# Tray for M.2 drives in E1.S bays

**Who and why**
- Operators of small storage servers with E1.S bays want to use common M.2 2280 drives.
- They need a plug-in tray with a built-in adapter that holds one drive and is swapped from the front.
- Volume: 20,000 a year.

**Fits the bay**
- Sides: 33.75 ±0.25 mm wide, 9.5 mm high. Room behind the front: 15 mm high.
- Connector: SFF-TA-1002 1C, 56 contacts. Its card tongue is 18.4 mm wide and 1.57 mm thick, centred 4.5 mm right of the tray's middle and 4.8 mm above its underside. The tip is 111.5 mm behind the bay's front. Mating takes up to 31 N.
- Fixing: M3 thread, 5 mm deep, 9.7 mm right of the middle and 20.7 mm up, up to 0.2 mm off its place.
- Front field: 36 mm wide, 25 mm high. Nothing projects more than 15 mm.

**Takes the drive**
- M.2 2280, key M, four PCIe lanes, 0.8 mm thick ±10%, 10 g, with parts up to 1.5 mm high underneath.
- The bay gives 12 V; the drive needs 3.3 V and up to 8.25 W.

**Use**
- Swap tray and drive without tools or loose parts.
- Seat the drive's free end with 25 N at most; release it with 6 N at most.
- Survive a careless 25 N pull on the release.
- Bear 45 N on the tray's handhold.
- Hold the drive through a 70 g shock.
- Show the host's status and the drive's activity at the front.
- Carry a 5 mm square identity code, readable with the drive out.

**Environment and limits**
- Indoor server. The host draws 0.6 l/s of air through each tray; it may warm by 15 K.
- No front opening may pass a 3 mm ball.
- Moulded plastics to UL 94 V-0.
- Mass without drive: 60 g at most.

The designer's answer:

Sizes are in mm. Heights are from the tray's underside, and depths from the faceplate's front.

## What the brief loads

- **Handhold:** 45 N, high on the front and 9.7 off centre. This sizes the sheet.
- **Docking:** 31 N on the tongue, carried through the board's fixings.
- **Shock:** 0.010 kg × 70 × 9.81 = 6.9 N. I let the drive's free end carry all of it.
- **Margin:** the program loads the handhold with 50 N, the release with 30 N and the drive's hold with 8 N, a little more than the brief asks.
- **Heat:** 8.25 W in the drive and an estimated 0.75 W in the converter make 9 W. At 0.6 l/s the air warms by 9 / (1.2 × 1005 × 0.0006) = 12.4 K.

## Decisions

**1. Put the drive's socket next to the bay's connector.** The socket's pegs are at 95 and the tongue starts at 106.5, so the PCIe pairs run about 12. With the drive turned round, the socket would be near the front and the pairs would run some 90 along the board's side.

**2. Use one C-shaped board for both ends of the drive.** A short rear board, with the latch on the sheet metal, would put screws, standoffs and sheet tolerances between socket and latch. It would also need wires to the lamps. One board drills both locations together. It is 31 × 111.1 × 1.57 FR4. A 20.5 × 64 cut-out bares most of the drive's underside and leaves a 10.5 rib to carry the lines forward.

**3. Make the carrier an open channel.** A 1 mm steel lid would add about 33.75 × 103 × 0.0079 = 27 g to a 53 g tray and break the 60 g limit. The open top also lets the user reach the drive. Floor, walls and faceplate are one piece of sheet. A 16 × 30 floor window lies under the board's cut-out.

**4. Let the pull on the front choose the sheet.** The lowest vent row is 10.5 below the knob's axis, and its ten vents leave 35 − 10 × 2.25 = 12.5 of metal. Mean bending stress there is 6 × 45 × 10.5 / (12.5 × 1²) = 227 MPa, and the off-centre knob raises it on one side. Annealed 304, which yields at about 205 MPa, would stay bent. Quarter-hard 304 yields at 515 MPa and still takes an inside bend radius of 1. Softer aluminium would have to be thicker. At 1.5 the inside width falls to 30.75, and the vents' webs grow with the sheet.

**5. Vent the front with small hexagons.** There are 33, 2.25 across flats, with 1.2 webs for the die, plus two 2 mm round holes. Together they open about 150 mm², but only the lower two rows, about 83 mm², face the bay's 15 high room, so 0.6 l/s passes there at about 7 m/s.

**6. Hold the drive with a self-closing slide.** The usual M.2 screw needs a tool and can be lost. Here a latch slides on a T rail, pushed towards the drive by a spring. Pressing the drive down drives the latch back along a 43° ramp. The ramp starts 0.47 inside the notch's edge, so a drive lying a little forward still finds it.

**7. Clamp with a wedge.** A flat nose would need clearance over the thickest drive and let the thinnest rattle. The nose's underside therefore rises 0.45 over 0.95. On an 0.8 drive it stops at most 0.46 short of home and overlaps by at least 0.49; on an 0.88 drive, by at least 0.32. The 1.5 stroke clears the full 0.95 reach with 0.55 spare.

**8. Make the latch's seat of metal.** One small zinc casting forms the shelf, the post in the drive's notch, the T rail and the spring's trough. It must hold an M1.6 thread, and a cross pin in walls of about 0.7. Its wings are 0.9 high, which leaves 1.6 below the drive for its 1.5 parts.

**9. Make the thumbscrew the handle, captive and sprung.** Without a spring the thread could stand up to 4 behind the faceplate and strike the bay during docking. The spring draws the tip flush with the faceplate's rear. Screwing the knob in by 4 puts 4 of screw into the bay, including its 0.5 point.

**10. Split knob from screw.** A one-piece stainless part would need its retaining lip rolled in hard metal. A soft aluminium knob takes the lip, and a stainless screw takes the thread. The lip hooks behind a steel ferrule's flange, so once the screw is undone, the pull bypasses the press fit.

**11. Let the screw float.** Ferrule and knob allow 0.3 each way. While the thread is still inside the spring, the spring limits this to 0.25, which covers the bay's 0.2 on nominal sizes.

## Making 20,000 a year

- **Carrier:** progressive die. The blank lies aslant in the strip, so that no bend runs along the rolling direction.
- **Board:** six layers, routed, with a bevelled tongue; parts reflowed on both sides.
- **Latch seat:** zinc die casting, nickel plated. The rail's underside is open downwards, so the die needs no side core; thread and pin hole are drilled after.
- **Latch:** PA6-GF30 V-0, moulded along its travel, with a side core for the grip's grooves.
- **Ferrule and knob:** turned from bar in C10C steel and 6061-T4, both ductile enough to be formed at assembly.
- **Screw:** cold headed from 304; thread and knurl rolled.
- **Springs:** coiled from 304 wire.
- **Label:** die-cut polyester, 7 square.
- **Bought:** M.2 socket, M1.6 standoffs and screws, 1 × 6 coiled pin, electronic parts. The standoffs are flared in, because a self-clinching type needs a sheet softer than itself.

## Assembly

1. Set four standoffs in the floor and flare them from below.
2. Flare the empty ferrule into the faceplate.
3. Press the screw into the knob. Insert the spring, fit the knob and roll its lip.
4. Slide the latch onto its seat, add the spring, hold it back with a blade and press in the stop pin.
5. Reflow the board with its socket and test the 3.3 V supply.
6. Peg the latch seat to the board, screw it from below and add the label.
7. Lay the board on the standoffs, set the tongue in a jig and drive four screws.

## Check against the brief

| Target | Verdict |
|---|---|
| Bay sides and 15 room | Met: 33.75 wide, walls 9.5; latch top at 10.7 |
| Front field, projection | Met: 35 wide, 24.8 high with the knob floated up; 12.4 out |
| Connector's place | Met: tongue 18.4 × 1.57 for 2 × 28 contacts, centred 4.52 right and 4.79 up; tip 111.5 behind the bay's front |
| Mating force 31 N | To be tested; about 8 N a board screw |
| M3 thread 0.2 off | Not shown: the nominal 0.25 leaves 0.05 for the tray's own tolerances. Add them up before release; if they need more, widen the ferrule's bore round the spring, and beyond 0.3 the other gaps too |
| Drive's size and parts | Met: an 0.88 drive is overlapped by 0.32; 1.6 below for 1.5 parts |
| 3.3 V, 8.25 W, four lanes | To be tested. 2.5 A over nine supply contacts is 0.28 A each, against 0.5 A rated |
| No tools or loose parts | Met: knob and latch are captive and worked by hand |
| Seating 25 N, release 6 N | To be tested; estimates 20 N at worst, and 4.8 N from the spring alone |
| 25 N on the release | To be tested: about 100 MPa in the stop pin, but the pull also tips the latch and puts about 25 × 2.75 / 5.3 = 13 N on the rear ends of its lips |
| 45 N on the handhold | To be tested; estimated peak about 400 MPa near the lower lamp window |
| 70 g shock | To be tested |
| Two lamps | Windows provided; brightness to be tested |
| Identity code | Met: 7 square label |
| Air's rise 15 K | Met at the given flow: 12.4 K |
| 3 mm ball | Met: vents 2.25, lamp windows 1.4 high |
| V-0 plastics | Met by the grades chosen |
| 60 g | Open until the small soldered parts are weighed: 53 g without them, which leaves them 7 g |
| 20,000 a year | Processes chosen for it; not costed |

**Weak spots still open:**

- The corner relief on the knob's side may yield in one small spot under a hard pull. It is drawn sharp and needs a radius.
- The shock puts up to about 6.9 × 7.98 / 5.3 = 10.4 N on the rear ends of the latch's lips, with an estimated local peak near 80 MPa, to be compared with the chosen grade's strength when warm and moist. If that is too low, take a stronger grade.
- The latch's ramp would jam at a friction of about 0.4, so it must stay clean. Measure the friction on drives' edges and on the rail; if it comes near, make the ramp steeper.
- The knob's lip is only about 0.35 thick at its corner, and loads unevenly when the knob has floated to one side. Work out its stress at 45 N, and thicken it if it would open.

design.py (build123d, millimetres) builds the pieces and their assembly, and ends with product, the parts list, where each made piece names the folder of its shop programs. Its other words: bodies: what moves as one, the first standing still; joins: how the copies of a body hold; joints: a tree, each at 0 in the pose drawn; stops: copies that meet at the end of a range; springs: their two ends; order: each copy with the way it comes from, and how far; show: about six seconds of the product at work; set: formed after fitting; part_of: the larger machine; yearly: how many are made in a year; spec: the ratings, loads, sizes and flows of such a product; tools: tool points with their payload.

FILE: design.py
"""E1.S tray with an M.2 2280 adapter. The faceplate's front is y = 0; the tongue points to +y."""
from math import radians, sqrt, tan

from build123d import *


# Carrier
SHEET, BEND_R, TEMPER = 1, 1, "quarter-hard, ASTM A666, yield 515 MPa"  # takes the tight bends, and carries the pull on the knob
BEND_OUT = BEND_R + SHEET
TRAY_W, WALL_H = 33.75, 9.5  # SFF-TA-1006 E1.S enclosure
FLOOR_W = TRAY_W - 2 * BEND_OUT
WALL_END, WALL_CORNER = 105.3, 2
FLOOR_END, FLOOR_CORNER = 106.5, 1.2
FACE_W, FACE_H, FACE_CORNER = 35, 24.3, 0.8
FACE_FOOT = 2.4  # the faceplate widens just above its bend
WINDOW_AT, WINDOW, WINDOW_R = (-4.3, 44), (16, 30), 2.5
VENT_AF, VENT_PITCH, VENT_RISE, VENT_LOW = 2.25, 3.45, 3, 10.2  # webs of 1.2 thicknesses between the vents
VENT_ROWS = [range(-9, 10, 2), range(-8, 9, 2), range(-9, 10, 2), (-8, -6, -4, 0)]  # in half pitches
VENTS = [(k * VENT_PITCH / 2, VENT_LOW + row * VENT_RISE) for row, ks in enumerate(VENT_ROWS) for k in ks]
ROUND_VENTS, ROUND_VENT_D = [(-3.1, 19.5), (3.1, 19.5)], 2
LAMP_X, LAMP_Y, LAMP_ZS, LAMP_WINDOW, LAMP_WINDOW_R = 5, 3, (3.75, 6.4), (3, 1.4), 0.6  # clear of the bend
KNOB_AT, FERRULE_HOLE, SINK_D = (9.7, 20.7), 4.4, 5.2  # the countersink is small, to keep a web to the top edge

# Board, as long as the bare card of SFF-TA-1006, with the 1C tongue of SFF-TA-1002
BOARD_W, BOARD_T, BOARD_R = 31, 1.57, 0.5
BOARD_Y, TIP, BOARD_Z = 1.4, 112.5, 4  # it lies in the middle of the enclosure's height
BOARD_TOP = BOARD_Z + BOARD_T
CARD_EDGE = 31.5 / 2  # SFF-TA-1006 places the tongue from the edge of its bare card
TONGUE_X, TONGUE_W, TONGUE_L = CARD_EDGE - 11.23, 18.4, 6
FINGER_A1, FINGER_PITCH, FINGER_L, FINGERS = CARD_EDGE - 3.21, 0.6, 2.9, 28
BEVEL, BEVEL_L = 30, 0.5  # lead-in for the bay's connector
CUTOUT_X, CUTOUT_YS, CUTOUT_R = 5, (26.5, 90.5), 2
MOUNT_X, MOUNT_D, MOUNT_PAD = 12.4, 1.9, 4  # set in from the walls' bends
MOUNTS = [(MOUNT_X, 5.5), (-MOUNT_X, 6.7), (MOUNT_X, 99.4), (-MOUNT_X, 103.6)]
FIDUCIALS = [(12.7, 10.5), (-8.1, 7), (13.4, 103.9)]
STANDOFF_D = 3  # wide enough for a shoulder on the floor and a seat under the board
STANDOFF_HOLE, STANDOFF_SINK = 2.2, 2.8  # its knurled shank is flared flush under the floor
BOARD_THREAD, BOARD_PITCH, BOARD_SCREW_L, BOARD_HEAD_D, BOARD_HEAD_H = 1.6, 0.35, 4, 3, 0.6  # thread and length
LABEL_AT, LABEL, LABEL_R, LABEL_T = (-11.3, 22.4), 7, 0.8, 0.1

# Socket: PCIe M.2 key M, H4.2, about the middle between its pegs
DRIVE_X, SOCKET_Y = -1.1, 95
DRIVE_L, DRIVE_T, DRIVE_Z, DRIVE_STOP = 80, 0.8, 2.5, 1.75
DRIVE_TOP = DRIVE_Z + DRIVE_T
SOCKET_W, SOCKET_H, SOCKET_FRONT, SOCKET_LIP, SOCKET_CHEEK, SOCKET_REAR = 21.9, 4.2, -3, -2.6, -1.6, 4.6
SLOT_W, KEY_X, KEY_W = 20.15, 6.125, 1.1
CONTACT_XS = {n: (n - 38) * 0.25 for n in range(1, 76) if not 59 <= n <= 66}
ODD_XS, EVEN_XS = ([x for n, x in CONTACT_XS.items() if n % 2 == row] for row in (1, 0))
CONTACT_T, HOLD_DOWNS = 0.2, [(-10.35, 4.5), (10.35, 4.5)]
SOCKET_PEGS = [(-10, 1.1), (10, 1.6)]  # x and hole

# Latch and its seat, about the middle of the drive's notch on the board's top
NOTCH_Y = SOCKET_Y + DRIVE_STOP - DRIVE_L
DRAFT, PLAY, RAIL_PLAY = 1, 0.1, 0.08
SHELF_D, SEAT_FLAT = 5.8, -0.3
POST_D, POST_H = 3, 0.5  # stands in the M.2 notch of 3.5, lower than the thinnest drive, so that the nose bears on the drive
WING_Y, WING, WING_H, WING_TIP_H = -0.2, (9.4, 3.6), 0.9, 0.6  # clear of 1.5 high parts under the drive
LATCH_W, LATCH_FRONT, LATCH_H, SHOULDER_H, LATCH_R = 7, -5.6, 5.1, 4, 0.3
SKIRT_Z = 1.3  # low enough for lips that bear the drive's pull
LATCH_L, LEG_L, LEG_Z, RIDGE_L = SEAT_FLAT - LATCH_FRONT, 2.7, 0.2, 1.7
GRIP_YS, GRIP_R = (-2.6, -1.6, -0.6), 0.15
RAIL_W, STEM_W, STEM_H, RAIL_H, RAIL_END, RAIL_CHAMFER = 5, 3.6, 2.3, DRIVE_Z + POST_H, -8.8, 0.65
NOSE_W, NOSE_Y, NOSE_Z, NOSE_LAND, NOSE_RAMP = 3.2, 1.1, RAIL_H + RAIL_PLAY, 0.1, 1.55  # the ramp starts well inside the M.2 notch of 3.5
WEDGE_L, WEDGE_H = 0.95, 0.45  # under the nose
LATCH_STROKE, LATCH_SPRING_D, LATCH_WIRE, LATCH_SPRING_Z = 1.5, 1.9, 0.3, 1.8
TROUGH_W, TROUGH_END, LUG_T = LATCH_SPRING_D + 2 * PLAY, -1.1, 0.8
TROUGH_Z = LATCH_SPRING_Z - TROUGH_W / 2
LATCH_SPRING_YS = (LATCH_FRONT - LATCH_STROKE, TROUGH_END - PLAY - LUG_T)
LATCH_SPRING_L = LATCH_SPRING_YS[1] - LATCH_SPRING_YS[0]
PIN_D, PIN_WALL, PIN_L = 1, 0.2, 6
PIN_Y = LATCH_SPRING_YS[0] - PIN_D / 2
SEAT_SCREW_Y, SEAT_PEGS, SEAT_PEG_D, PEG_L = 0.2, [(-3.7, 0.3), (3.7, 0.3)], 1.2, 1

# The board's holes for the seat's screw, and (x, y, diameter) for the pegs of socket and seat
SEAT_MOUNT = (DRIVE_X, NOTCH_Y + SEAT_SCREW_Y)
PEG_HOLES = [*[(DRIVE_X + x, SOCKET_Y, d) for x, d in SOCKET_PEGS], *[(DRIVE_X + x, NOTCH_Y + y, SEAT_PEG_D + 2 * PLAY) for x, y in SEAT_PEGS]]

# Thumbscrew, along its axis from the faceplate's front
THREAD, PITCH, SCREW_TIP, THREAD_L = 3, 0.5, -1, 5  # M3, into the bay's front
FLOAT = 0.3  # each way, in bore, lip and flange, so that the screw finds the bay's thread
SHANK_D = 2.7  # the thread's blank, which floats inside the spring
FERRULE_D, FERRULE_L = 5, 6
FERRULE_BORE, FERRULE_SHANK, SHANK_L, SHANK_LEAD, FLARE_IN = THREAD + 2 * FLOAT, FERRULE_HOLE - 0.1, 1.2, 0.15, 0.35
FLANGE_D, FLANGE_Z, SPRING_BORE, LEDGE_Z = 6, 5.3, 4.3, 0.8
KNOB_D, KNOB_TOP, KNOB_CHAMFER, KNOB_EYE = 7.6, 12.4, 0.4, 5.3
KNOB_BORE, KNOB_SEAT = FLANGE_D + 2 * FLOAT, 5.9
LIP_T, LIP_D, LIP_R = 0.45, FERRULE_D + 2 * FLOAT, 0.7  # the lip's inside
LIP_Z, SKIRT_D = FLANGE_Z - LIP_T, KNOB_BORE + 2 * LIP_T
SKIRT_END = LIP_Z - 0.2  # before the lip is rolled
KNURLS, KNURL_DEPTH, KNURL_Z = 30, 0.15, 6
HEAD_D, HEAD_EDGE = KNOB_EYE - 0.1, 0.2
RECESS, RECESS_W, RECESS_CORE, RECESS_H = 3, 0.7, 1.3, 1.4  # takes a PH1 bit (ISO 4757) to its floor
COLLAR_D, HEAD_Z, COLLAR_TOP = KNOB_SEAT + 0.1, 10, 11.6  # knurled, tight in the knob
KNOB_STROKE = HEAD_Z - FERRULE_L
KNOB_SPRING_D, KNOB_WIRE, KNOB_SPRING_L = SPRING_BORE - 2 * PLAY, 0.4, HEAD_Z - LEDGE_Z

FOOT, HEAD = (Align.CENTER, Align.MIN), (Align.CENTER, Align.MAX)
UPRIGHT = (Align.CENTER, Align.CENTER, Align.MIN)


def across(y):
    """The plane across the tray at y, with x and z as its axes; it faces the front."""
    return Plane.XZ.offset(-y)


def make_carrier():
    with BuildPart() as carrier:
        # floor and walls
        with BuildSketch(across(BEND_OUT)) as channel:
            Rectangle(TRAY_W, WALL_H, align=FOOT)
            fillet(channel.vertices().group_by(Axis.Y)[0], BEND_OUT)
            with Locations((0, SHEET + WALL_H)):
                RectangleRounded(TRAY_W - 2 * SHEET, 2 * WALL_H, BEND_R, mode=Mode.SUBTRACT)
        extrude(amount=BEND_OUT - WALL_END)
        fillet(carrier.edges().filter_by(Axis.X).group_by(Axis.Z)[-1].group_by(Axis.Y)[-1], WALL_CORNER)
        with BuildSketch() as tail:
            with Locations((0, WALL_END - FLOOR_CORNER)):
                Rectangle(FLOOR_W, FLOOR_END - WALL_END + FLOOR_CORNER, align=FOOT)
            fillet(tail.vertices().group_by(Axis.Y)[-1], FLOOR_CORNER)
        extrude(amount=SHEET)
        with BuildSketch():
            with Locations(WINDOW_AT):
                RectangleRounded(*WINDOW, WINDOW_R)
        extrude(amount=SHEET, mode=Mode.SUBTRACT)
        with Locations([Pos(at) * Rot(X=180) for at in MOUNTS]):
            CounterSinkHole(STANDOFF_HOLE / 2, STANDOFF_SINK / 2, SHEET, 90)
        # the faceplate and its bend
        with BuildSketch(Plane.YZ):
            with Locations((BEND_OUT, BEND_OUT)):
                Circle(BEND_OUT)
                Circle(BEND_R, mode=Mode.SUBTRACT)
            Rectangle(BEND_OUT, BEND_OUT, align=Align.MIN, mode=Mode.INTERSECT)
        extrude(amount=FLOOR_W / 2, both=True)
        with BuildSketch(across(SHEET)):
            with Locations((0, FACE_FOOT)):
                RectangleRounded(FACE_W, FACE_H - FACE_FOOT, FACE_CORNER, align=FOOT)
            with Locations((0, BEND_OUT)):
                Rectangle(FLOOR_W, FACE_FOOT, align=FOOT)
            with Locations(VENTS):
                RegularPolygon(VENT_AF / 2, 6, major_radius=False, rotation=30, mode=Mode.SUBTRACT)
            with Locations(ROUND_VENTS):
                Circle(ROUND_VENT_D / 2, mode=Mode.SUBTRACT)
            with Locations([(LAMP_X, z) for z in LAMP_ZS]):
                RectangleRounded(*LAMP_WINDOW, LAMP_WINDOW_R, mode=Mode.SUBTRACT)
        extrude(amount=SHEET)
        with Locations(across(SHEET) * Pos(KNOB_AT) * Rot(X=180)):
            CounterSinkHole(FERRULE_HOLE / 2, SINK_D / 2, SHEET, 90)
    return carrier.part


def board_outline():
    left, right, shoulder = -BOARD_W / 2, BOARD_W / 2, TIP - TONGUE_L
    tongue_left, tongue_right = TONGUE_X - TONGUE_W / 2, TONGUE_X + TONGUE_W / 2
    near, far = CUTOUT_YS
    with BuildSketch() as outline:
        Polygon((left, BOARD_Y), (right, BOARD_Y), (right, shoulder), (tongue_right, shoulder), (tongue_right, TIP),
                (tongue_left, TIP), (tongue_left, shoulder), (left, shoulder), (left, far), (CUTOUT_X, far),
                (CUTOUT_X, near), (left, near), align=None)
        inner = outline.vertices().filter_by_position(Axis.X, CUTOUT_X - 0.1, CUTOUT_X + 0.1)
        fillet(outline.vertices() - inner, BOARD_R)
        fillet(outline.vertices().filter_by_position(Axis.X, CUTOUT_X - 0.1, CUTOUT_X + 0.1), CUTOUT_R)
    return outline.sketch


def make_board():
    with BuildPart() as board:
        with BuildSketch():
            add(board_outline())
            with Locations(*MOUNTS, SEAT_MOUNT):
                Circle(MOUNT_D / 2, mode=Mode.SUBTRACT)
            for x, y, d in PEG_HOLES:
                with Locations((x, y)):
                    Circle(d / 2, mode=Mode.SUBTRACT)
        extrude(amount=BOARD_T)
        # the tongue's lead-in
        drop = BEVEL_L * tan(radians(BEVEL))
        with BuildSketch(Plane.YZ):
            Polygon((TIP - BEVEL_L, 0), (TIP, 0), (TIP, drop), align=None)
            Polygon((TIP - BEVEL_L, BOARD_T), (TIP, BOARD_T - drop), (TIP, BOARD_T), align=None)
        extrude(amount=BOARD_W / 2, both=True, mode=Mode.SUBTRACT)
    return board.part


def make_label():
    with BuildPart() as label:
        with BuildSketch():
            RectangleRounded(LABEL, LABEL, LABEL_R)
        extrude(amount=LABEL_T)
    return label.part


def make_standoff():
    """As flared into the floor's countersink."""
    bore, shank, sink, body = BOARD_THREAD / 2, STANDOFF_HOLE / 2, STANDOFF_SINK / 2, STANDOFF_D / 2
    with BuildPart() as standoff:
        with BuildSketch(Plane.XZ):
            Polygon((bore, sink - shank), (shank, 0), (sink, 0), (shank, sink - shank), (shank, SHEET), (body, SHEET),
                    (body, BOARD_Z), (bore, BOARD_Z), align=None)
        revolve()
    return standoff.part


def cross(span, width, core):
    """The corners of a cross recess; core is the width between its inner corners."""
    root = core / sqrt(2) - width / 2
    arm = [(root, -width / 2), (span / 2, -width / 2), (span / 2, width / 2), (root, width / 2)]
    return [(x * c - y * s, x * s + y * c) for c, s in ((1, 0), (0, 1), (-1, 0), (0, -1)) for x, y in arm]


def make_board_screw():
    with BuildPart() as screw:
        Cylinder(BOARD_HEAD_D / 2, BOARD_HEAD_H, align=UPRIGHT)
        fillet(screw.edges().sort_by(Axis.Z)[-1], BOARD_HEAD_H / 2)
        with BuildSketch():
            Circle(BOARD_THREAD / 2)
        extrude(amount=-BOARD_SCREW_L)
        with BuildSketch(Plane.XY.offset(BOARD_HEAD_H)):
            Polygon(*cross(BOARD_THREAD, BOARD_THREAD / 4, BOARD_THREAD / 2), align=None)
        extrude(amount=-0.5, mode=Mode.SUBTRACT)
    return screw.part


def contact_rows(odd, even):
    """One side profile at each odd contact of the socket, another at each even one."""
    with BuildPart() as rows:
        for profile, xs in (odd, ODD_XS), (even, EVEN_XS):
            with BuildSketch(*[Plane.YZ.offset(x) for x in xs]):
                Polygon(*profile, align=None)
        extrude(amount=CONTACT_T / 2, both=True)
    return rows.part


def make_socket_contacts():
    """Odd contacts reach over the drive from the rear, even ones under it from the front; both stand 0.1 into its way."""
    odd = [(5.8, 0), (5.8, 0.25), (4.4, 0.25), (4.4, 3.95), (0.2, 3.95), (-0.1, 3.5), (0.3, DRIVE_TOP - 0.1),
           (0.7, 3.55), (3.9, 3.55), (3.9, 0)]
    even = [(SOCKET_FRONT, 0), (-2.1, 0), (-2.1, 1.9), (-0.4, 1.9), (-0.4, 2.3), (-1, DRIVE_Z + 0.1), (-1.6, 2.3),
            (SOCKET_LIP, 2.3), (SOCKET_LIP, 0.25), (SOCKET_FRONT, 0.25)]
    with BuildPart() as contacts:
        add(contact_rows(odd, even))
        with Locations([(x, SOCKET_REAR + 0.4) for x, _ in HOLD_DOWNS]):
            Box(0.8, 0.8, CONTACT_T, align=UPRIGHT)
    return contacts.part


def make_socket():
    floor, roof = DRIVE_Z - PLAY, DRIVE_TOP + PLAY
    with BuildPart() as socket:
        with BuildSketch(Plane.YZ):
            Polygon((SOCKET_FRONT, 0), (SOCKET_REAR, 0), (SOCKET_REAR, SOCKET_H), (0, SOCKET_H), (0, DRIVE_TOP),
                    (SOCKET_CHEEK, DRIVE_TOP), (SOCKET_CHEEK, DRIVE_Z), (SOCKET_FRONT, DRIVE_Z), align=None)
        extrude(amount=SOCKET_W / 2, both=True)
        # the drive's slot and its key
        with BuildSketch(Plane.YZ):
            Polygon((SOCKET_FRONT, 0), (SOCKET_LIP, 0), (SOCKET_LIP, floor), (DRIVE_STOP, floor), (DRIVE_STOP, roof),
                    (SOCKET_FRONT, roof), align=None)
        extrude(amount=SLOT_W / 2, both=True, mode=Mode.SUBTRACT)
        with Locations((KEY_X, 0, floor)):
            Box(KEY_W, 2 * DRIVE_STOP, roof - floor, align=UPRIGHT)
        # a channel for each contact
        odd = [(3.9, 0), (5, 0), (5, 3.95), (2.4, 3.95), (2.4, 5), (-1, 5), (-1, roof), (3.9, roof)]
        even = [(SOCKET_FRONT, 0), (-2.1, 0), (-2.1, 1.9), (-0.2, 1.9), (-0.2, DRIVE_Z), (SOCKET_FRONT, DRIVE_Z)]
        add(contact_rows(odd, even), mode=Mode.SUBTRACT)
        for x, hole in SOCKET_PEGS:
            with Locations((x, 0, -PEG_L)):
                Cylinder((hole - PLAY) / 2, PEG_L, align=UPRIGHT)
    return socket.part


def under_rail():
    """The room that the latch's lips run in, between the seat's wings."""
    with BuildPart() as room:
        with BuildSketch():
            with Locations((0, SEAT_FLAT + DRIVE_Z * tan(radians(DRAFT)))):
                Rectangle(SHELF_D + 2 * PLAY, 1 - RAIL_END, align=HEAD)
        extrude(amount=DRIVE_Z, taper=DRAFT)
    return room.part


def trough():
    """The spring's bed in the rail, open at the top and the front."""
    with BuildPart() as room:
        with BuildSketch(Plane.XY.offset(TROUGH_Z)):
            with Locations((0, TROUGH_END)):
                Rectangle(TROUGH_W, 1 - RAIL_END, align=HEAD)
        extrude(amount=RAIL_H, taper=-DRAFT)
    return room.part


def make_latch_seat(drilled=True):
    tip = WING[0] / 2
    with BuildPart() as seat:
        # sloping wings, the shelf that the drive lies on, and the post in its notch
        with BuildSketch():
            with Locations((0, WING_Y)):
                Rectangle(*WING)
        extrude(amount=WING_H, taper=5 * DRAFT)
        with BuildSketch(across(WING_Y)):
            Polygon((-tip, 0), (tip, 0), (tip, WING_TIP_H), (RAIL_W / 2, WING_H), (-RAIL_W / 2, WING_H), (-tip, WING_TIP_H), align=None)
        extrude(amount=WING[1], both=True, mode=Mode.INTERSECT)
        with BuildSketch():
            Circle(SHELF_D / 2)
        extrude(amount=DRIVE_Z, taper=2 * DRAFT)
        add(under_rail(), mode=Mode.SUBTRACT)
        with BuildSketch(Plane.XY.offset(DRIVE_Z)):
            Circle(POST_D / 2)
        extrude(amount=POST_H, taper=2 * DRAFT)
        # T rail, drafted both ways from its flange's underside; pegs, tapped hole and the stop pin's hole
        with BuildSketch(Plane.XY.offset(STEM_H)):
            Rectangle(STEM_W, -RAIL_END, align=HEAD)
        extrude(amount=-STEM_H, taper=DRAFT)
        with BuildSketch(Plane.XY.offset(STEM_H)):
            with Locations((0, SEAT_FLAT + PLAY / 2)):
                Rectangle(STEM_W, SEAT_FLAT + PLAY / 2 - RAIL_END, align=HEAD)
                Rectangle(RAIL_W, LATCH_L + LATCH_STROKE / 2, align=HEAD)
        extrude(amount=RAIL_H - STEM_H, taper=DRAFT)
        chamfer(seat.edges().filter_by(Axis.X).group_by(Axis.Z)[-1].sort_by(Axis.Y)[0], RAIL_CHAMFER)
        add(trough(), mode=Mode.SUBTRACT)
        with BuildSketch():
            with Locations(SEAT_PEGS):
                Circle(SEAT_PEG_D / 2)
        extrude(amount=-PEG_L, taper=2 * DRAFT)
        if drilled:
            with Locations((0, SEAT_SCREW_Y)):
                Hole(BOARD_THREAD / 2)
            with Locations((0, PIN_Y, LATCH_SPRING_Z)):
                Cylinder(PIN_D / 2, PIN_L, rotation=(0, 90, 0), mode=Mode.SUBTRACT)
    return seat.part


def rail_channel():
    """The rail's room in the latch, open at the bottom and at both ends."""
    gap = RAIL_PLAY + LATCH_L * tan(radians(DRAFT / 2))
    with BuildPart() as room:
        with BuildSketch(across(LATCH_FRONT)):
            Rectangle(STEM_W + 2 * gap + PLAY, RAIL_H, align=FOOT)
            with Locations((0, STEM_H - gap)):
                RectangleRounded(RAIL_W + 2 * gap, RAIL_H - STEM_H + 2 * gap, gap + PLAY / 2, align=FOOT)
        extrude(amount=-LATCH_L, taper=DRAFT / 2)
    return room.part

def make_latch():
    wedge, ramp = Vector(0, -WEDGE_L, -WEDGE_H), Vector(0, -NOSE_RAMP, LATCH_H - NOSE_Z - WEDGE_H - NOSE_LAND)
    top = lambda y: LATCH_H - (y - LATCH_FRONT) * tan(radians(DRAFT))
    with BuildPart() as latch:
        # body, legs and finger ridge
        for low, high, run in (SKIRT_Z, SHOULDER_H, LATCH_L), (LEG_Z, SHOULDER_H, LEG_L), (SKIRT_Z, LATCH_H, RIDGE_L):
            with BuildSketch(across(LATCH_FRONT)) as section:
                with Locations((0, low)):
                    Rectangle(LATCH_W, high - low, align=FOOT)
                fillet(section.vertices().group_by(Axis.Y)[-1], LATCH_R)
            extrude(amount=-run, taper=DRAFT)
        # the drive's notch rides down the nose's ramp; the wedge then takes up the rail's play and clamps the drive
        with BuildSketch(Plane.XY.offset(NOSE_Z + WEDGE_H)) as nose:
            with Locations((0, NOSE_Y)):
                Rectangle(NOSE_W, NOSE_Y - LATCH_FRONT - RIDGE_L, align=HEAD)
                Circle(NOSE_W / 2)
        extrude(amount=NOSE_LAND)
        extrude(nose.sketch, amount=wedge.length, dir=wedge.normalized())
        extrude(Pos(Z=NOSE_LAND) * nose.sketch, amount=ramp.length, dir=ramp.normalized())
        # the top, drafted with the ridge, and its grip
        with BuildSketch(Plane.YZ):
            Polygon((LATCH_FRONT, LATCH_H), (NOSE_Y + NOSE_W, top(NOSE_Y + NOSE_W)), (NOSE_Y + NOSE_W, LATCH_H + PLAY), align=None)
        extrude(amount=LATCH_W, both=True, mode=Mode.SUBTRACT)
        with Locations([(0, y, top(y) + GRIP_R / 3) for y in GRIP_YS]):
            Cylinder(GRIP_R, LATCH_W, rotation=(0, 90, 0), mode=Mode.SUBTRACT)
        # the rail's channel, from end to end, and the lug that the spring pushes
        add(rail_channel(), mode=Mode.SUBTRACT)
        with BuildSketch(across(LATCH_SPRING_YS[1])):
            with Locations((0, SHOULDER_H)):
                Rectangle(TROUGH_W - 3 * PLAY, SHOULDER_H - TROUGH_Z - 2 * PLAY, align=HEAD)
        extrude(amount=-LUG_T, taper=DRAFT)
        with BuildSketch(across(LATCH_SPRING_YS[1])):  # behind the lug the roof is level, so that the cavity draws
            with Locations((0, NOSE_Z)):
                Rectangle(TROUGH_W, SHOULDER_H - NOSE_Z, align=FOOT)
        extrude(amount=LATCH_SPRING_YS[1] - SEAT_FLAT)
    return latch.part


def make_stop_pin():
    with BuildPart() as pin:
        Cylinder(PIN_D / 2, PIN_L)
        chamfer(pin.edges().filter_by(GeomType.CIRCLE), 0.1)
        Hole(PIN_D / 2 - PIN_WALL)
    return pin.part


def coil(outer, wire, length):
    with BuildPart() as spring:
        Cylinder(outer / 2, length, align=UPRIGHT)
        Hole(outer / 2 - wire)
    return spring.part


def make_latch_spring():
    return coil(LATCH_SPRING_D, LATCH_WIRE, LATCH_SPRING_L)


def make_knob_spring():
    return coil(KNOB_SPRING_D, KNOB_WIRE, KNOB_SPRING_L)


def make_ferrule(flared=True):
    """Its shank is flared into the faceplate's countersink."""
    shank, bore, flare = FERRULE_SHANK / 2, FERRULE_BORE / 2, (SINK_D - FERRULE_SHANK) / 2
    straight = [(bore, -SHANK_L), (shank - SHANK_LEAD, -SHANK_L), (shank, SHANK_LEAD - SHANK_L)]
    end = [(bore, FLARE_IN - SHEET), (bore + FLARE_IN, -SHEET), (SINK_D / 2, -SHEET), (shank, flare - SHEET)] if flared else straight
    with BuildPart() as ferrule:
        with BuildSketch(Plane.XZ):
            Polygon(*end, (shank, 0), (FERRULE_D / 2, 0), (FERRULE_D / 2, FLANGE_Z), (FLANGE_D / 2, FLANGE_Z),
                    (FLANGE_D / 2, FERRULE_L), (SPRING_BORE / 2, FERRULE_L), (SPRING_BORE / 2, LEDGE_Z), (bore, LEDGE_Z), align=None)
        revolve()
    return ferrule.part


def make_knob(rolled=True):
    """Its thin skirt is rolled in under the ferrule's flange."""
    r, bore, skirt = KNOB_D / 2, KNOB_BORE / 2, SKIRT_D / 2
    straight = [(bore, SKIRT_END), (skirt, SKIRT_END)]
    end = [(bore, FLANGE_Z), (LIP_D / 2, FLANGE_Z), (LIP_D / 2, LIP_Z), (skirt, LIP_Z)] if rolled else straight
    with BuildPart() as knob:
        with BuildSketch(Plane.XZ) as section:
            Polygon(*end, (skirt, KNURL_Z - KNURL_DEPTH), (r, KNURL_Z), (r, KNOB_TOP - KNOB_CHAMFER), (r - KNOB_CHAMFER, KNOB_TOP),
                    (KNOB_EYE / 2, KNOB_TOP), (KNOB_EYE / 2, COLLAR_TOP), (KNOB_SEAT / 2, COLLAR_TOP), (KNOB_SEAT / 2, HEAD_Z),
                    (bore, HEAD_Z), align=None)
            if rolled:
                fillet(section.vertices().group_by(Axis.Y)[0].sort_by(Axis.X)[-1], LIP_R)
        revolve()
        with BuildSketch(Plane.XY.offset(KNURL_Z - KNURL_DEPTH)):  # straight knurl
            with PolarLocations(r, KNURLS):
                RegularPolygon(KNURL_DEPTH, 4)
        extrude(amount=KNOB_TOP, mode=Mode.SUBTRACT)
    return knob.part


def screw_head():
    """Half section of the thumbscrew's collar and head, with the cone of its recess."""
    collar, head = COLLAR_D / 2, HEAD_D / 2
    return [(collar, HEAD_Z), (collar, COLLAR_TOP - HEAD_EDGE), (collar - HEAD_EDGE, COLLAR_TOP), (head, COLLAR_TOP),
            (head, KNOB_TOP - HEAD_EDGE), (head - HEAD_EDGE, KNOB_TOP), (RECESS / 3, KNOB_TOP), (0, KNOB_TOP - RECESS_H)]


def make_thumb_screw():
    r, shank, thread_end = THREAD / 2, SHANK_D / 2, SCREW_TIP + THREAD_L
    with BuildPart() as screw:
        with BuildSketch(Plane.XZ):
            Polygon((0, SCREW_TIP), (r - PITCH, SCREW_TIP), (r, SCREW_TIP + PITCH), (r, thread_end), (shank, thread_end),
                    (shank, HEAD_Z), *screw_head(), align=None)
        revolve()
        with BuildSketch(Plane.XY.offset(KNOB_TOP)):  # cross recess with straight wings
            Polygon(*cross(RECESS, RECESS_W, RECESS_CORE), align=None)
        extrude(amount=-RECESS_H, mode=Mode.SUBTRACT)
    return screw.part


if __name__ == "__main__":
    on_face = across(0) * Pos(KNOB_AT)
    at_socket, at_notch = Pos(DRIVE_X, SOCKET_Y, BOARD_TOP), Pos(DRIVE_X, NOTCH_Y, BOARD_TOP)
    standoff, board_screw = make_standoff(), make_board_screw()
    assembly = Compound(children=[
        Pos(0, 0, 0) * make_carrier(),  # Carrier-1
        *[Pos(x, y, 0) * standoff for x, y in MOUNTS],  # Standoff
        Pos(0, 0, BOARD_Z) * make_board(),  # Board-1
        *[Pos(x, y, BOARD_TOP) * board_screw for x, y in MOUNTS],  # Board screw
        Pos(*SEAT_MOUNT, BOARD_Z) * Rot(X=180) * board_screw,  # Board screw-5
        Pos(*LABEL_AT, BOARD_TOP) * make_label(),  # Label-1
        at_socket * make_socket(),  # Socket-1
        at_socket * make_socket_contacts(),  # Socket contacts-1
        at_notch * make_latch_seat(),  # Latch seat-1
        at_notch * make_latch(),  # Latch-1
        at_notch * Pos(0, LATCH_SPRING_YS[0], LATCH_SPRING_Z) * Rot(X=-90) * make_latch_spring(),  # Latch spring-1
        at_notch * Pos(0, PIN_Y, LATCH_SPRING_Z) * Rot(Y=90) * make_stop_pin(),  # Stop pin-1
        on_face * make_ferrule(),  # Ferrule-1
        on_face * Pos(0, 0, LEDGE_Z) * make_knob_spring(),  # Knob spring-1
        on_face * make_knob(),  # Knob-1
        on_face * make_thumb_screw(),  # Thumb screw-1
    ])

UP, DOWN, FRONT, REAR, RIGHT = [0, 0, 1], [0, 0, -1], [0, -1, 0], [0, 1, 0], [1, 0, 0]
on_axis = lambda z: [KNOB_AT[0], -z, KNOB_AT[1]]
in_latch = lambda y: [DRIVE_X, NOTCH_Y + y, BOARD_TOP + LATCH_SPRING_Z]
standoffs, screws = ([f"{name}-{n + 1}" for n in range(len(MOUNTS))] for name in ("Standoff", "Board screw"))
socket = "M.2 socket, key M, H4.2, 67 contacts, 0.5 A each"
product = {
    "name": "E1.S tray with M.2 2280 adapter",
    "yearly": 20000,
    "part_of": "storage server",
    "pieces": {
        "Carrier": {"folder": "carrier", "material": "stainless steel 304", "temper": TEMPER, "finish": "stainless steel"},
        "Board": {"folder": "board", "material": "FR4", "finish": "#14499a plastic"},  # blue solder mask
        "Label": {"folder": "label", "material": "PET", "finish": "white plastic"},
        "Latch seat": {"folder": "latch_seat", "material": "zinc", "finish": "nickel",
                       "threads": [{"male": False, "d": BOARD_THREAD, "pitch": BOARD_PITCH, "from": [0, SEAT_SCREW_Y, 0], "to": [0, SEAT_SCREW_Y, RAIL_H]}]},
        "Latch": {"folder": "latch", "material": "PA6-GF30 V0", "finish": "#b4ec28 plastic"},
        "Latch spring": {"folder": "latch_spring", "material": "stainless steel 304"},
        "Ferrule": {"folder": "ferrule", "material": "cold-heading steel C10C", "finish": "nickel", "set": True},
        "Knob": {"folder": "knob", "material": "aluminium 6061-T4", "finish": "polished aluminium", "set": True},
        "Knob spring": {"folder": "knob_spring", "material": "stainless steel 304"},
        "Thumb screw": {"folder": "thumb_screw", "material": "stainless steel 304", "finish": "stainless steel"},
        "Socket": {"bought": socket, "material": "LCP V0", "finish": "#303236 plastic", "grams": 0.7},  # one unit with its contacts
        "Socket contacts": {"bought": socket, "material": "phosphor bronze", "finish": "gold", "grams": 0.3},
        "Standoff": {"bought": "flare-in standoff M1.6, body 3 x 3, knurled shank for hole 2.2", "material": "stainless steel", "finish": "stainless steel", "set": True,
                     "threads": [{"male": False, "d": BOARD_THREAD, "pitch": BOARD_PITCH, "from": [0, 0, BOARD_Z], "to": [0, 0, SHEET]}]},
        "Board screw": {"bought": "low pan head screw M1.6 x 4, head 3 x 0.6, cross recess, locking patch", "material": "steel", "finish": "nickel",
                        "threads": [{"male": True, "d": BOARD_THREAD, "pitch": BOARD_PITCH, "from": [0, 0, 0], "to": [0, 0, -BOARD_SCREW_L]}]},
        "Stop pin": {"bought": "coiled spring pin ISO 8750 1 x 6", "material": "stainless steel", "finish": "stainless steel"},
    },
    "bodies": {"tray": ["Carrier-1"], "knob": ["Knob-1", "Thumb screw-1"], "latch": ["Latch-1"]},
    "joins": [*[[name, "Carrier-1", "stake"] for name in (*standoffs, "Ferrule-1")],  # flared into their countersinks
              ["Thumb screw-1", "Knob-1", "press"], ["Socket contacts-1", "Board-1", "solder"],
              ["Stop pin-1", "Latch seat-1", "press"], ["Label-1", "Board-1", "glue"]],
    "joints": [
        # in a bay, the bay's thread ties the knob's turn to its slide
        {"name": "thumbscrew", "type": "turn-slide", "on": "tray", "moves": "knob", "at": on_axis(0), "axis": REAR, "range": [0, KNOB_STROKE]},
        {"name": "latch", "type": "slide", "on": "tray", "moves": "latch", "at": in_latch(LATCH_FRONT), "axis": FRONT, "range": [0, LATCH_STROKE]}],
    "stops": [{"joint": "thumbscrew.slide", "at": 0, "between": ["Knob-1", "Ferrule-1"]},
              {"joint": "thumbscrew.slide", "at": KNOB_STROKE, "between": ["Thumb screw-1", "Ferrule-1"]},
              {"joint": "latch", "at": 0, "between": ["Latch-1", "Latch seat-1"]},
              {"joint": "latch", "at": LATCH_STROKE, "between": ["Latch-1", "Stop pin-1"]}],
    "springs": [{"copy": "Knob spring-1", "from": ["tray", on_axis(LEDGE_Z)], "to": ["knob", on_axis(HEAD_Z)]},
                {"copy": "Latch spring-1", "from": ["tray", in_latch(LATCH_SPRING_YS[0])], "to": ["latch", in_latch(LATCH_SPRING_YS[1])]}],
    "order": [
        {"put": ["Carrier-1"]},
        {"put": standoffs, "from": UP, "travel": 12},
        {"put": ["Ferrule-1"], "from": FRONT, "travel": 8},  # flared while it is empty, backed on its flange
        {"put": ["Knob spring-1"], "from": FRONT, "travel": 10},
        {"group": "knob", "steps": [
            {"put": ["Knob-1"]},
            {"put": ["Thumb screw-1"], "from": REAR, "travel": 12}]},
        {"put": ["@knob"], "from": FRONT, "travel": 14},
        {"group": "retainer", "steps": [
            {"put": ["Latch seat-1"]},
            {"put": ["Latch-1"], "from": FRONT, "travel": 14},
            {"put": ["Latch spring-1"], "from": FRONT, "travel": 10},
            {"put": ["Stop pin-1"], "from": RIGHT, "travel": 10}]},  # a blade in the open trough holds the spring back
        {"group": "adapter", "steps": [
            {"put": ["Board-1"]},
            {"put": ["Socket-1", "Socket contacts-1"], "from": UP, "travel": 8},
            {"put": ["@retainer"], "from": UP, "travel": 8},
            {"put": ["Board screw-5"], "from": DOWN, "travel": 8},
            {"put": ["Label-1"], "from": UP, "travel": 8}]},
        {"put": ["@adapter"], "from": UP, "travel": 25},
        {"put": screws, "from": UP, "travel": 22}],
    "show": [{"move": {"latch": LATCH_STROKE}, "seconds": 0.8}, {"move": {"latch": 0}, "seconds": 0.4},
             {"move": {"thumbscrew.slide": 1}, "seconds": 0.4},
             {"move": {"thumbscrew.slide": KNOB_STROKE, "thumbscrew.turn": 360 * (KNOB_STROKE - 1) / PITCH}, "seconds": 2},
             {"light": True, "seconds": 1},
             {"move": {"thumbscrew.slide": 1, "thumbscrew.turn": 0}, "seconds": 1.5},
             {"move": {"thumbscrew.slide": 0}, "seconds": 0.2}],
    "spec": {"size": [FACE_W, TIP + KNOB_TOP, KNOB_AT[1] + KNOB_D / 2], "grams": 53, "volts": 12, "watts": 9,
             "mates": [["Carrier-1", "E1.S"], ["Board-1", "SFF-TA-1002 1C"], ["Socket-1", "M.2 socket, key M"], ["Thumb screw-1", "M3"]],
             "swap": {"pull": FRONT, "grip": "Knob-1", "release": "thumbscrew", "tools": False, "undo": ["Thumb screw-1"]},
             "air": {"in": FRONT, "watts": 9, "rise": 15},
             "loads": [{"on": "Knob-1", "newtons": 50, "way": FRONT}, {"on": "Knob-1", "newtons": 50, "way": REAR},
                       {"on": "Board-1", "newtons": 31, "way": FRONT, "at": [TONGUE_X, TIP, BOARD_Z + BOARD_T / 2]},  # the bay's connector
                       {"on": "Latch-1", "newtons": 8, "way": UP, "at": [DRIVE_X, NOTCH_Y + NOSE_Y + NOSE_W / 2 - WEDGE_L, BOARD_TOP + NOSE_Z]},  # the drive in a shock
                       {"joint": "latch", "newtons": 30}]},
}
